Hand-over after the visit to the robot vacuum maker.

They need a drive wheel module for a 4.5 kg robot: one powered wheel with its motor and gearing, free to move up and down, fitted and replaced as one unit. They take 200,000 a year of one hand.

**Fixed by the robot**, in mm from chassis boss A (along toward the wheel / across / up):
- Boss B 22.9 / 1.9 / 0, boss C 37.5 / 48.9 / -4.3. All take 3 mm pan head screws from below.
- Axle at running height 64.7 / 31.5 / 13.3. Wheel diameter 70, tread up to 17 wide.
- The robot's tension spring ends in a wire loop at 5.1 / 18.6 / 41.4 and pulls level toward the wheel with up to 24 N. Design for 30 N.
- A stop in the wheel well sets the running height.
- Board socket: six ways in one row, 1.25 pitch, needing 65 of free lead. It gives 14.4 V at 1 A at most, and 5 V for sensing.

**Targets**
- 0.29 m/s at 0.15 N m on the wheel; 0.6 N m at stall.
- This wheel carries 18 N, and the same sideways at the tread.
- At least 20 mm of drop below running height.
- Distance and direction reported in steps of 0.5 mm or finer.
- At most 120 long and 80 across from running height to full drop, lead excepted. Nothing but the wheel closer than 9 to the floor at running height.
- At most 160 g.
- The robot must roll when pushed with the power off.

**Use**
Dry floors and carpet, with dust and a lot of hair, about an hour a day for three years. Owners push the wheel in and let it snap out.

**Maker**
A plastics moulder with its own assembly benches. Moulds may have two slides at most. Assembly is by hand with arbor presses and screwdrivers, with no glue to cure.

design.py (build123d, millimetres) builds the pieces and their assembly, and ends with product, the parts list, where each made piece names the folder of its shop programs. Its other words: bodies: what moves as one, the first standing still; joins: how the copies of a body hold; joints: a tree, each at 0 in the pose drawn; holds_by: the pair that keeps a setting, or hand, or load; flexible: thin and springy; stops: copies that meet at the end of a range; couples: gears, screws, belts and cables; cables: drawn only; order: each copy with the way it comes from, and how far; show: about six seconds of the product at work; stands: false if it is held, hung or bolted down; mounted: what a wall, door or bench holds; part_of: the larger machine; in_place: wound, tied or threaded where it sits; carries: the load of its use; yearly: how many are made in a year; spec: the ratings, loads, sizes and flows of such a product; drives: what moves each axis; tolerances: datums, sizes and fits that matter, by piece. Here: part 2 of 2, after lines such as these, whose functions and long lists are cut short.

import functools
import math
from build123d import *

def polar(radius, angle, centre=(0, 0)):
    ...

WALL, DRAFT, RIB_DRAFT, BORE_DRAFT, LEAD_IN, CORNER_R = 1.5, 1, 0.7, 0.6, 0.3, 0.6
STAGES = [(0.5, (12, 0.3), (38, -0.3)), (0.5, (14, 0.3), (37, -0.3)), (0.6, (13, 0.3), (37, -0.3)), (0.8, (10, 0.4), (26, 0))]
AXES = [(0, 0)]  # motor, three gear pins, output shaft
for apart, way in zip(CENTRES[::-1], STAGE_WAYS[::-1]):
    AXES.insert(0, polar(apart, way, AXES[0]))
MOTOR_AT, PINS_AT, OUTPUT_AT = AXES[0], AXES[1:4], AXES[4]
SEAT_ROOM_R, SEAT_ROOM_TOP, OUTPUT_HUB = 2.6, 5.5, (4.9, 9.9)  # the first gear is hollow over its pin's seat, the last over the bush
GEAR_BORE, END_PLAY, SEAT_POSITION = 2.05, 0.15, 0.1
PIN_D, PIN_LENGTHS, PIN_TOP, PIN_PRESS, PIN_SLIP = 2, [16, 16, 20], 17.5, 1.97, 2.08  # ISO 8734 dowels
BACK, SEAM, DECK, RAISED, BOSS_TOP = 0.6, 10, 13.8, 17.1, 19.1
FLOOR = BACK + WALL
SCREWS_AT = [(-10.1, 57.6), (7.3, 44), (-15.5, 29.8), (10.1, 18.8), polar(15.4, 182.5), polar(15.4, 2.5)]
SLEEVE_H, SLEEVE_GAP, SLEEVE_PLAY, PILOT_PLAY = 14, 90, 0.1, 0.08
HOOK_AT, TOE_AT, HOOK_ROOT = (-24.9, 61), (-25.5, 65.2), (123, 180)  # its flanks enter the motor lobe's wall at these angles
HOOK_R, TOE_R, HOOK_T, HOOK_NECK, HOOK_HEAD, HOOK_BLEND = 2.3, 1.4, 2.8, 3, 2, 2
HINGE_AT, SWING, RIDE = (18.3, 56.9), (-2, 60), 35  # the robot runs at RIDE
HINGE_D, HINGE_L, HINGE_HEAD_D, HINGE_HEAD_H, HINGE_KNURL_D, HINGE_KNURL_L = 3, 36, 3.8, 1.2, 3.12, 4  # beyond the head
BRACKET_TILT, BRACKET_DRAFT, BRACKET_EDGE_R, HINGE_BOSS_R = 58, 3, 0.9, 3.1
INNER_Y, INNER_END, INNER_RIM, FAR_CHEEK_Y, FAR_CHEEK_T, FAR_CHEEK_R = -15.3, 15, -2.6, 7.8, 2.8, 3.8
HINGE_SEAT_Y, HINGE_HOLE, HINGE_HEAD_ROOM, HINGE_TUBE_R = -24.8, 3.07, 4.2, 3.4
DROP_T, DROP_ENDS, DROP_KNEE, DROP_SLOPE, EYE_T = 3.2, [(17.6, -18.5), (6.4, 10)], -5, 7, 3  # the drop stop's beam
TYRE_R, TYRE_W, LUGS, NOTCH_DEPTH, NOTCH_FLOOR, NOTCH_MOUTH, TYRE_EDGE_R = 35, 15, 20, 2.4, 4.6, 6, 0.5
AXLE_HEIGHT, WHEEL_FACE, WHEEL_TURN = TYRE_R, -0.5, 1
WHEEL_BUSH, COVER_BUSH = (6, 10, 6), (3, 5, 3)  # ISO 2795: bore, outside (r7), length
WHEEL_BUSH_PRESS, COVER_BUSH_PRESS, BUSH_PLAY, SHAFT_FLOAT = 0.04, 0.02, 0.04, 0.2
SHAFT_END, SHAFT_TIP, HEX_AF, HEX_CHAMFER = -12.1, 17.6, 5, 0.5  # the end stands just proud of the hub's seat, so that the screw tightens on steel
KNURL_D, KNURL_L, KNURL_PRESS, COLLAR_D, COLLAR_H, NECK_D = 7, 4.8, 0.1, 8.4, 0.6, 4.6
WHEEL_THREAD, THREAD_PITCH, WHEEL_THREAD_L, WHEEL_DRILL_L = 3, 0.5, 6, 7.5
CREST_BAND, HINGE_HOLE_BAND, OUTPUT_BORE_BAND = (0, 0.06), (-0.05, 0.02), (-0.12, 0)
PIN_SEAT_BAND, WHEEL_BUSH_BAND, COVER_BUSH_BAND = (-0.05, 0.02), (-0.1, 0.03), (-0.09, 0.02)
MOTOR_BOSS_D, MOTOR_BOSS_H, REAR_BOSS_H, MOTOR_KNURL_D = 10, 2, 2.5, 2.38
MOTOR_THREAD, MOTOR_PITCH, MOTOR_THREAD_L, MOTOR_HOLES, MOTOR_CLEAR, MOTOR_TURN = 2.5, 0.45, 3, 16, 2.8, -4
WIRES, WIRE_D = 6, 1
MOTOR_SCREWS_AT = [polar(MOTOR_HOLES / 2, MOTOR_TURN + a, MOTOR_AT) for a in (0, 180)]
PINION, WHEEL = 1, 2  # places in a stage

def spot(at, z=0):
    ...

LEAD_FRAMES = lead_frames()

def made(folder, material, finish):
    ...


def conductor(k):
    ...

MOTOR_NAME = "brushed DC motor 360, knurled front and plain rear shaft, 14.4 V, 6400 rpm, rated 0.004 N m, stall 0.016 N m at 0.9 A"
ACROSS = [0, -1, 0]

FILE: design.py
FLOORWARD = [math.sin(math.radians(BRACKET_TILT)), 0, math.cos(math.radians(BRACKET_TILT))]  # down, for the robot
COVER_SCREWS, MOTOR_SCREWS = ([f"{name}-{k + 1}" for k in range(len(places))] for name, places in (("Cover screw", SCREWS_AT), ("Motor screw", MOTOR_SCREWS_AT)))
GEAR_PINS = ["Gear pin-1", "Gear pin-2", "Long gear pin-1"]
SHAFTS = ["motor", "first gear", "second gear", "third gear", "wheel"]
GEARS = ["Motor pinion-1", "First gear-1", "Second gear-1", "Third gear-1", "Output gear-1"]


def put(names, side, travel):
    """A step along the shafts, from the cover's side (1) or the wheel's (-1)."""
    return {"put": names, "from": [0, -side, 0], "travel": travel}


def seat(at, z, diameter, band=None):
    return {"at": [*at, z], "d": diameter, "position": SEAT_POSITION, **({"size": list(band)} if band else {})}


def limits(diameter, band, *places):
    return {"features": [{"at": at, "d": diameter, "size": list(band)} for at in places]}


product = {
    "name": "Robot vacuum drive wheel module",
    "yearly": 200000,
    "part_of": "robot vacuum cleaner",
    "stands": False,
    "mounted": ["Bracket-1"],
    "pieces": {
        "Bracket": made("bracket", "ABS", "#3a3a3a plastic"),
        "Hinge pin": made("hinge_pin", "cold-heading steel C10C", "zinc steel"),
        # Acetal shells bear the bushes' oil and the spring's steady pull, and run on the hinge pin
        "Gearbox body": made("gearbox_body", "acetal (POM)", "#1c1c1e plastic"),
        "Gearbox cover": made("gearbox_cover", "acetal (POM)", "#1c1c1e plastic"),
        "Motor pinion": made("motor_pinion", "brass C360", "brass"),
        "First gear": made("first_gear", "PA6", "#e6e0c8 plastic"),
        "Second gear": made("second_gear", "acetal (POM)", "white plastic"),
        "Third gear": made("third_gear", "PA6-GF30", "#e6e0c8 plastic"),
        "Output gear": made("output_gear", "acetal (POM)", "white plastic"),
        "Output shaft": {**made("output_shaft", "cold-heading steel C10C", "steel"),
                         "threads": [{"male": False, "d": WHEEL_THREAD, "pitch": THREAD_PITCH, "from": [0, 0, SHAFT_END], "to": [0, 0, SHAFT_END + WHEEL_THREAD_L]}]},
        "Hub": made("hub", "ABS", "#2c2c2c plastic"),
        "Tyre": made("tyre", "TPE", "#8a8a88 rubber"),
        "Encoder board": made("encoder_board", "FR4", "green"),
        "Encoder cap": made("encoder_cap", "PP", "#a8acac plastic"),
        "Motor": {"bought": MOTOR_NAME, "material": "steel", "finish": "zinc steel", "grams": 54,
                  "threads": [{"male": False, "d": MOTOR_THREAD, "pitch": MOTOR_PITCH, "from": [x, 0, 0], "to": [x, 0, -MOTOR_THREAD_L]} for x in (-MOTOR_HOLES / 2, MOTOR_HOLES / 2)]},
        "Motor shaft": {"bought": MOTOR_NAME, "material": "steel", "finish": "steel", "grams": 1.6},
        "Encoder magnet": {"bought": "encoder magnet disc 14 x 2.3 x 2, 8 poles on its face, bonded ferrite", "material": "bonded ferrite", "finish": "#303030 plastic", "grams": 1.1},
        "Gear pin": {"bought": "hardened dowel pin 2 m6 x 16, steel, ISO 8734", "material": "hardened steel, 60 HRC", "finish": "ground steel", "grams": 0.39},
        "Long gear pin": {"bought": "hardened dowel pin 2 m6 x 20, steel, ISO 8734", "material": "hardened steel, 60 HRC", "finish": "ground steel", "grams": 0.49},
        "Wheel bush": {"bought": "sintered bronze bush 6 x 10 x 6", "material": "sintered bronze SINT-A50, oil-soaked", "finish": "bronze", "grams": 1.99},
        "Cover bush": {"bought": "sintered bronze bush 3 x 5 x 3", "material": "sintered bronze SINT-A50, oil-soaked", "finish": "bronze", "grams": 0.25},
        "Thrust washer": {"bought": "shim ring 6 x 12 x 0.5, steel, DIN 988", "material": "steel", "finish": "steel", "grams": 0.33},
        "Wheel washer": {"bought": "ISO7089 M3"},
        "Wave washer": {"bought": "DIN137 M3"},
        "Cover screw": {"bought": "TAPPING 2.2x9.5", "finish": "zinc steel"},
        "Motor screw": {"bought": "ISO7045 M2.5x4"},
        "Wheel screw": {"bought": "ISO7045 M3x6"},
        "Strain relief": {"bought": "cable tie 2.5 x 100, nylon, 80 N", "material": "pa66", "finish": "#202020 plastic", "grams": 0.15, "flexible": True},
        "Plug": {"bought": "plug Molex PicoBlade 51021-0600, 6 ways, 1 A, crimped to the flat lead", "material": "PBT", "finish": "#f2f0e6 plastic", "grams": 0.2},
    },
    "bodies": {
        "frame": ["Bracket-1", "Hinge pin-1"],
        "arm": ["Gearbox body-1", "Gearbox cover-1", *COVER_SCREWS, *GEAR_PINS, "Wheel bush-1", "Cover bush-1", "Thrust washer-1",
                "Motor-1", *MOTOR_SCREWS, "Encoder board-1", "Encoder cap-1", "Strain relief-1", "Plug-1"],
        "motor": ["Motor shaft-1", "Motor pinion-1", "Encoder magnet-1"],
        "first gear": ["First gear-1"],
        "second gear": ["Second gear-1"],
        "third gear": ["Third gear-1"],
        "wheel": ["Output shaft-1", "Output gear-1", "Hub-1", "Tyre-1", "Wheel washer-1", "Wave washer-1", "Wheel screw-1"],
    },
    "joins": [
        # Straight knurls of 0.5 pitch, drawn as plain diameters over their crests
        ["Hinge pin-1", "Bracket-1", "press"],
        ["Motor pinion-1", "Motor shaft-1", "press"],
        ["Output gear-1", "Output shaft-1", "press"],
        # Plain presses, which hold while the shells are turned over; the closed gearbox also traps these pieces
        *([pin, "Gearbox body-1", "press"] for pin in GEAR_PINS),
        ["Cover bush-1", "Gearbox cover-1", "press"],
        ["Wheel bush-1", "Gearbox body-1", "press"],

        # The hexagon drives the hub, which lies between the shaft's shoulder and the washer
        ["Hub-1", "Output shaft-1", "press"],
        ["Encoder magnet-1", "Motor shaft-1", "press"],
        ["Encoder board-1", "Motor-1", "solder"],
        ["Encoder cap-1", "Motor-1", "snap"],
        ["Strain relief-1", "Encoder cap-1", "tie"],
        ["Tyre-1", "Hub-1", "overmould"],
    ],
    "joints": [
        {"name": "suspension", "type": "hinge", "on": "frame", "moves": "arm", "at": spot(HINGE_AT), "axis": ACROSS, "range": list(SWING), "holds_by": "load"},
        *({"name": name, "type": "hinge", "on": "arm", "moves": name, "at": spot(at), "axis": ACROSS} for name, at in zip(SHAFTS, AXES)),
    ],
    "stops": [{"joint": "suspension", "at": end, "between": ["Gearbox body-1", "Bracket-1"]} for end in SWING],
    "couples": [{"follows": SHAFTS[k], "drive": SHAFTS[k + 1], "ratio": -STAGES[k][WHEEL][0] / STAGES[k][PINION][0], "between": GEARS[k:k + 2]} for k in (3, 2, 1, 0)],
    # 61.9 : 1 at 90% a stage; 80 rpm at rated torque is 0.29 m/s and 4.3 N of thrust
    "drives": [{"joint": "wheel", "by": ["Motor-1", "Motor shaft-1"], "rated": 0.15, "peak": 0.6, "speed": 480, "brake": False}],
    # Rails, both from the robot's main board through the plug:
    #   14.4 V, 0.9 A at stall, from its H-bridge, which also limits the current and stops the wheel: conductors 1 and 2 to the motor
    #   5 V, 10 mA: conductors 6 and 4 (ground) to the Hall sensor, whose channels A and B return on 3 and 5 to its counter
    "cables": [conductor(k) for k in range(WIRES)],
    "order": [
        {"put": ["Gearbox body-1"]},
        put(["Wheel bush-1", *GEAR_PINS], 1, 25),
        {"group": "motor", "steps": [
            {"put": ["Motor-1", "Motor shaft-1"]},
            put(["Motor pinion-1"], 1, 12),
            put(["Encoder board-1"], -1, 12),
            put(["Encoder magnet-1"], -1, 12),
            put(["Encoder cap-1"], -1, 20),
            {"put": ["Strain relief-1"], "in_place": "tied"}]},
        put(["@motor"], -1, 30),
        put(MOTOR_SCREWS, 1, 20),
        put(["Thrust washer-1"], 1, 20),
        {"group": "output", "steps": [{"put": ["Output shaft-1"]}, put(["Output gear-1"], -1, 25)]},
        put(["@output"], 1, 35),
        {"group": "wheel", "steps": [{"put": ["Hub-1"]}, put(["Tyre-1"], -1, 20)]},
        # The wheel is pressed on while the shaft's tip can still stand on an anvil
        put(["@wheel"], -1, 20),
        put(["Wheel washer-1"], -1, 10),
        put(["Wave washer-1"], -1, 10),
        put(["Wheel screw-1"], -1, 12),
        put(["First gear-1"], 1, 20),
        put(["Second gear-1"], 1, 20),
        put(["Third gear-1"], 1, 20),
        # Teeth and pins get plastic-safe grease before the cover goes on; it is not listed
        {"group": "cover", "steps": [{"put": ["Gearbox cover-1"]}, put(["Cover bush-1"], -1, 15)]},
        put(["@cover"], 1, 20),
        put(COVER_SCREWS, 1, 15),
        {"put": ["Bracket-1"], "from": FLOORWARD, "travel": 25},
        put(["Hinge pin-1"], 1, 45),
        {"put": ["Plug-1"], "from": list(LEAD_FRAMES[-1].z_dir), "travel": 10},
    ],
    "show": [
        {"move": {"wheel": 180}, "seconds": 1.2, "steady": True},
        {"move": {"suspension": RIDE, "wheel": 360}, "seconds": 1.2, "steady": True},
        {"move": {"suspension": SWING[1], "wheel": 540}, "seconds": 1.2, "steady": True},
        {"move": {"suspension": RIDE, "wheel": 720}, "seconds": 1.2, "steady": True},
        {"move": {"suspension": 0, "wheel": 540}, "seconds": 1.2},
    ],
    # These seats and bores set the centre distances; a gearbox moulder holds them to 0.05 each way by re-cutting the core pins after first shots.
    # With all play added, each mesh keeps a contact ratio of 1.1
    "tolerances": {
        "Gearbox body": {"features": [seat(MOTOR_AT, FLOOR - LEAD_IN, MOTOR_BOSS_D + PILOT_PLAY), *(seat(at, FLOOR, PIN_PRESS, PIN_SEAT_BAND) for at in PINS_AT),
                                      seat(OUTPUT_AT, BACK, WHEEL_BUSH[1] - WHEEL_BUSH_PRESS, WHEEL_BUSH_BAND)]},
        "Gearbox cover": {"features": [*(seat(at, PIN_TOP - 1, PIN_SLIP) for at in PINS_AT),
                                       seat(OUTPUT_AT, RAISED, COVER_BUSH[1] - COVER_BUSH_PRESS, COVER_BUSH_BAND)]},
        # One knurl alone drives the wheel, and one alone keeps the hinge pin in; one core pin forms the latter's seat and the inner wall's eye
        "Output shaft": limits(KNURL_D, CREST_BAND, [0, 0, sum(OUTPUT_HUB) / 2]),
        "Output gear": limits(KNURL_D - KNURL_PRESS, OUTPUT_BORE_BAND, [0, 0, sum(OUTPUT_HUB) / 2]),
        "Hinge pin": limits(HINGE_KNURL_D, CREST_BAND, [0, 0, -HINGE_KNURL_L / 2]),
        "Bracket": limits(HINGE_HOLE, HINGE_HOLE_BAND, [0, HINGE_SEAT_Y + HINGE_KNURL_L / 2, 0], [0, INNER_Y - EYE_T / 2, 0]),
    },
    # This wheel's share of a 4.5 kg robot
    "carries": [{"on": ["Tyre-1"], "newtons": 18, "way": [-c for c in FLOORWARD]}],
    "spec": {"grams": 135, "volts": 14.4, "watts": 4, "rpm": 4900,
             "loads": [{"on": "Gearbox body-1", "newtons": 30, "way": [0, 0, -1], "at": spot(HOOK_AT, BACK + HOOK_T + HOOK_NECK / 2)},
                       {"on": "Tyre-1", "newtons": 18, "way": ACROSS, "at": spot(polar(TYRE_R, 90 - BRACKET_TILT - RIDE), WHEEL_FACE - TYRE_W / 2)},
                       {"joint": "wheel", "newton_metres": 0.6}]},
}
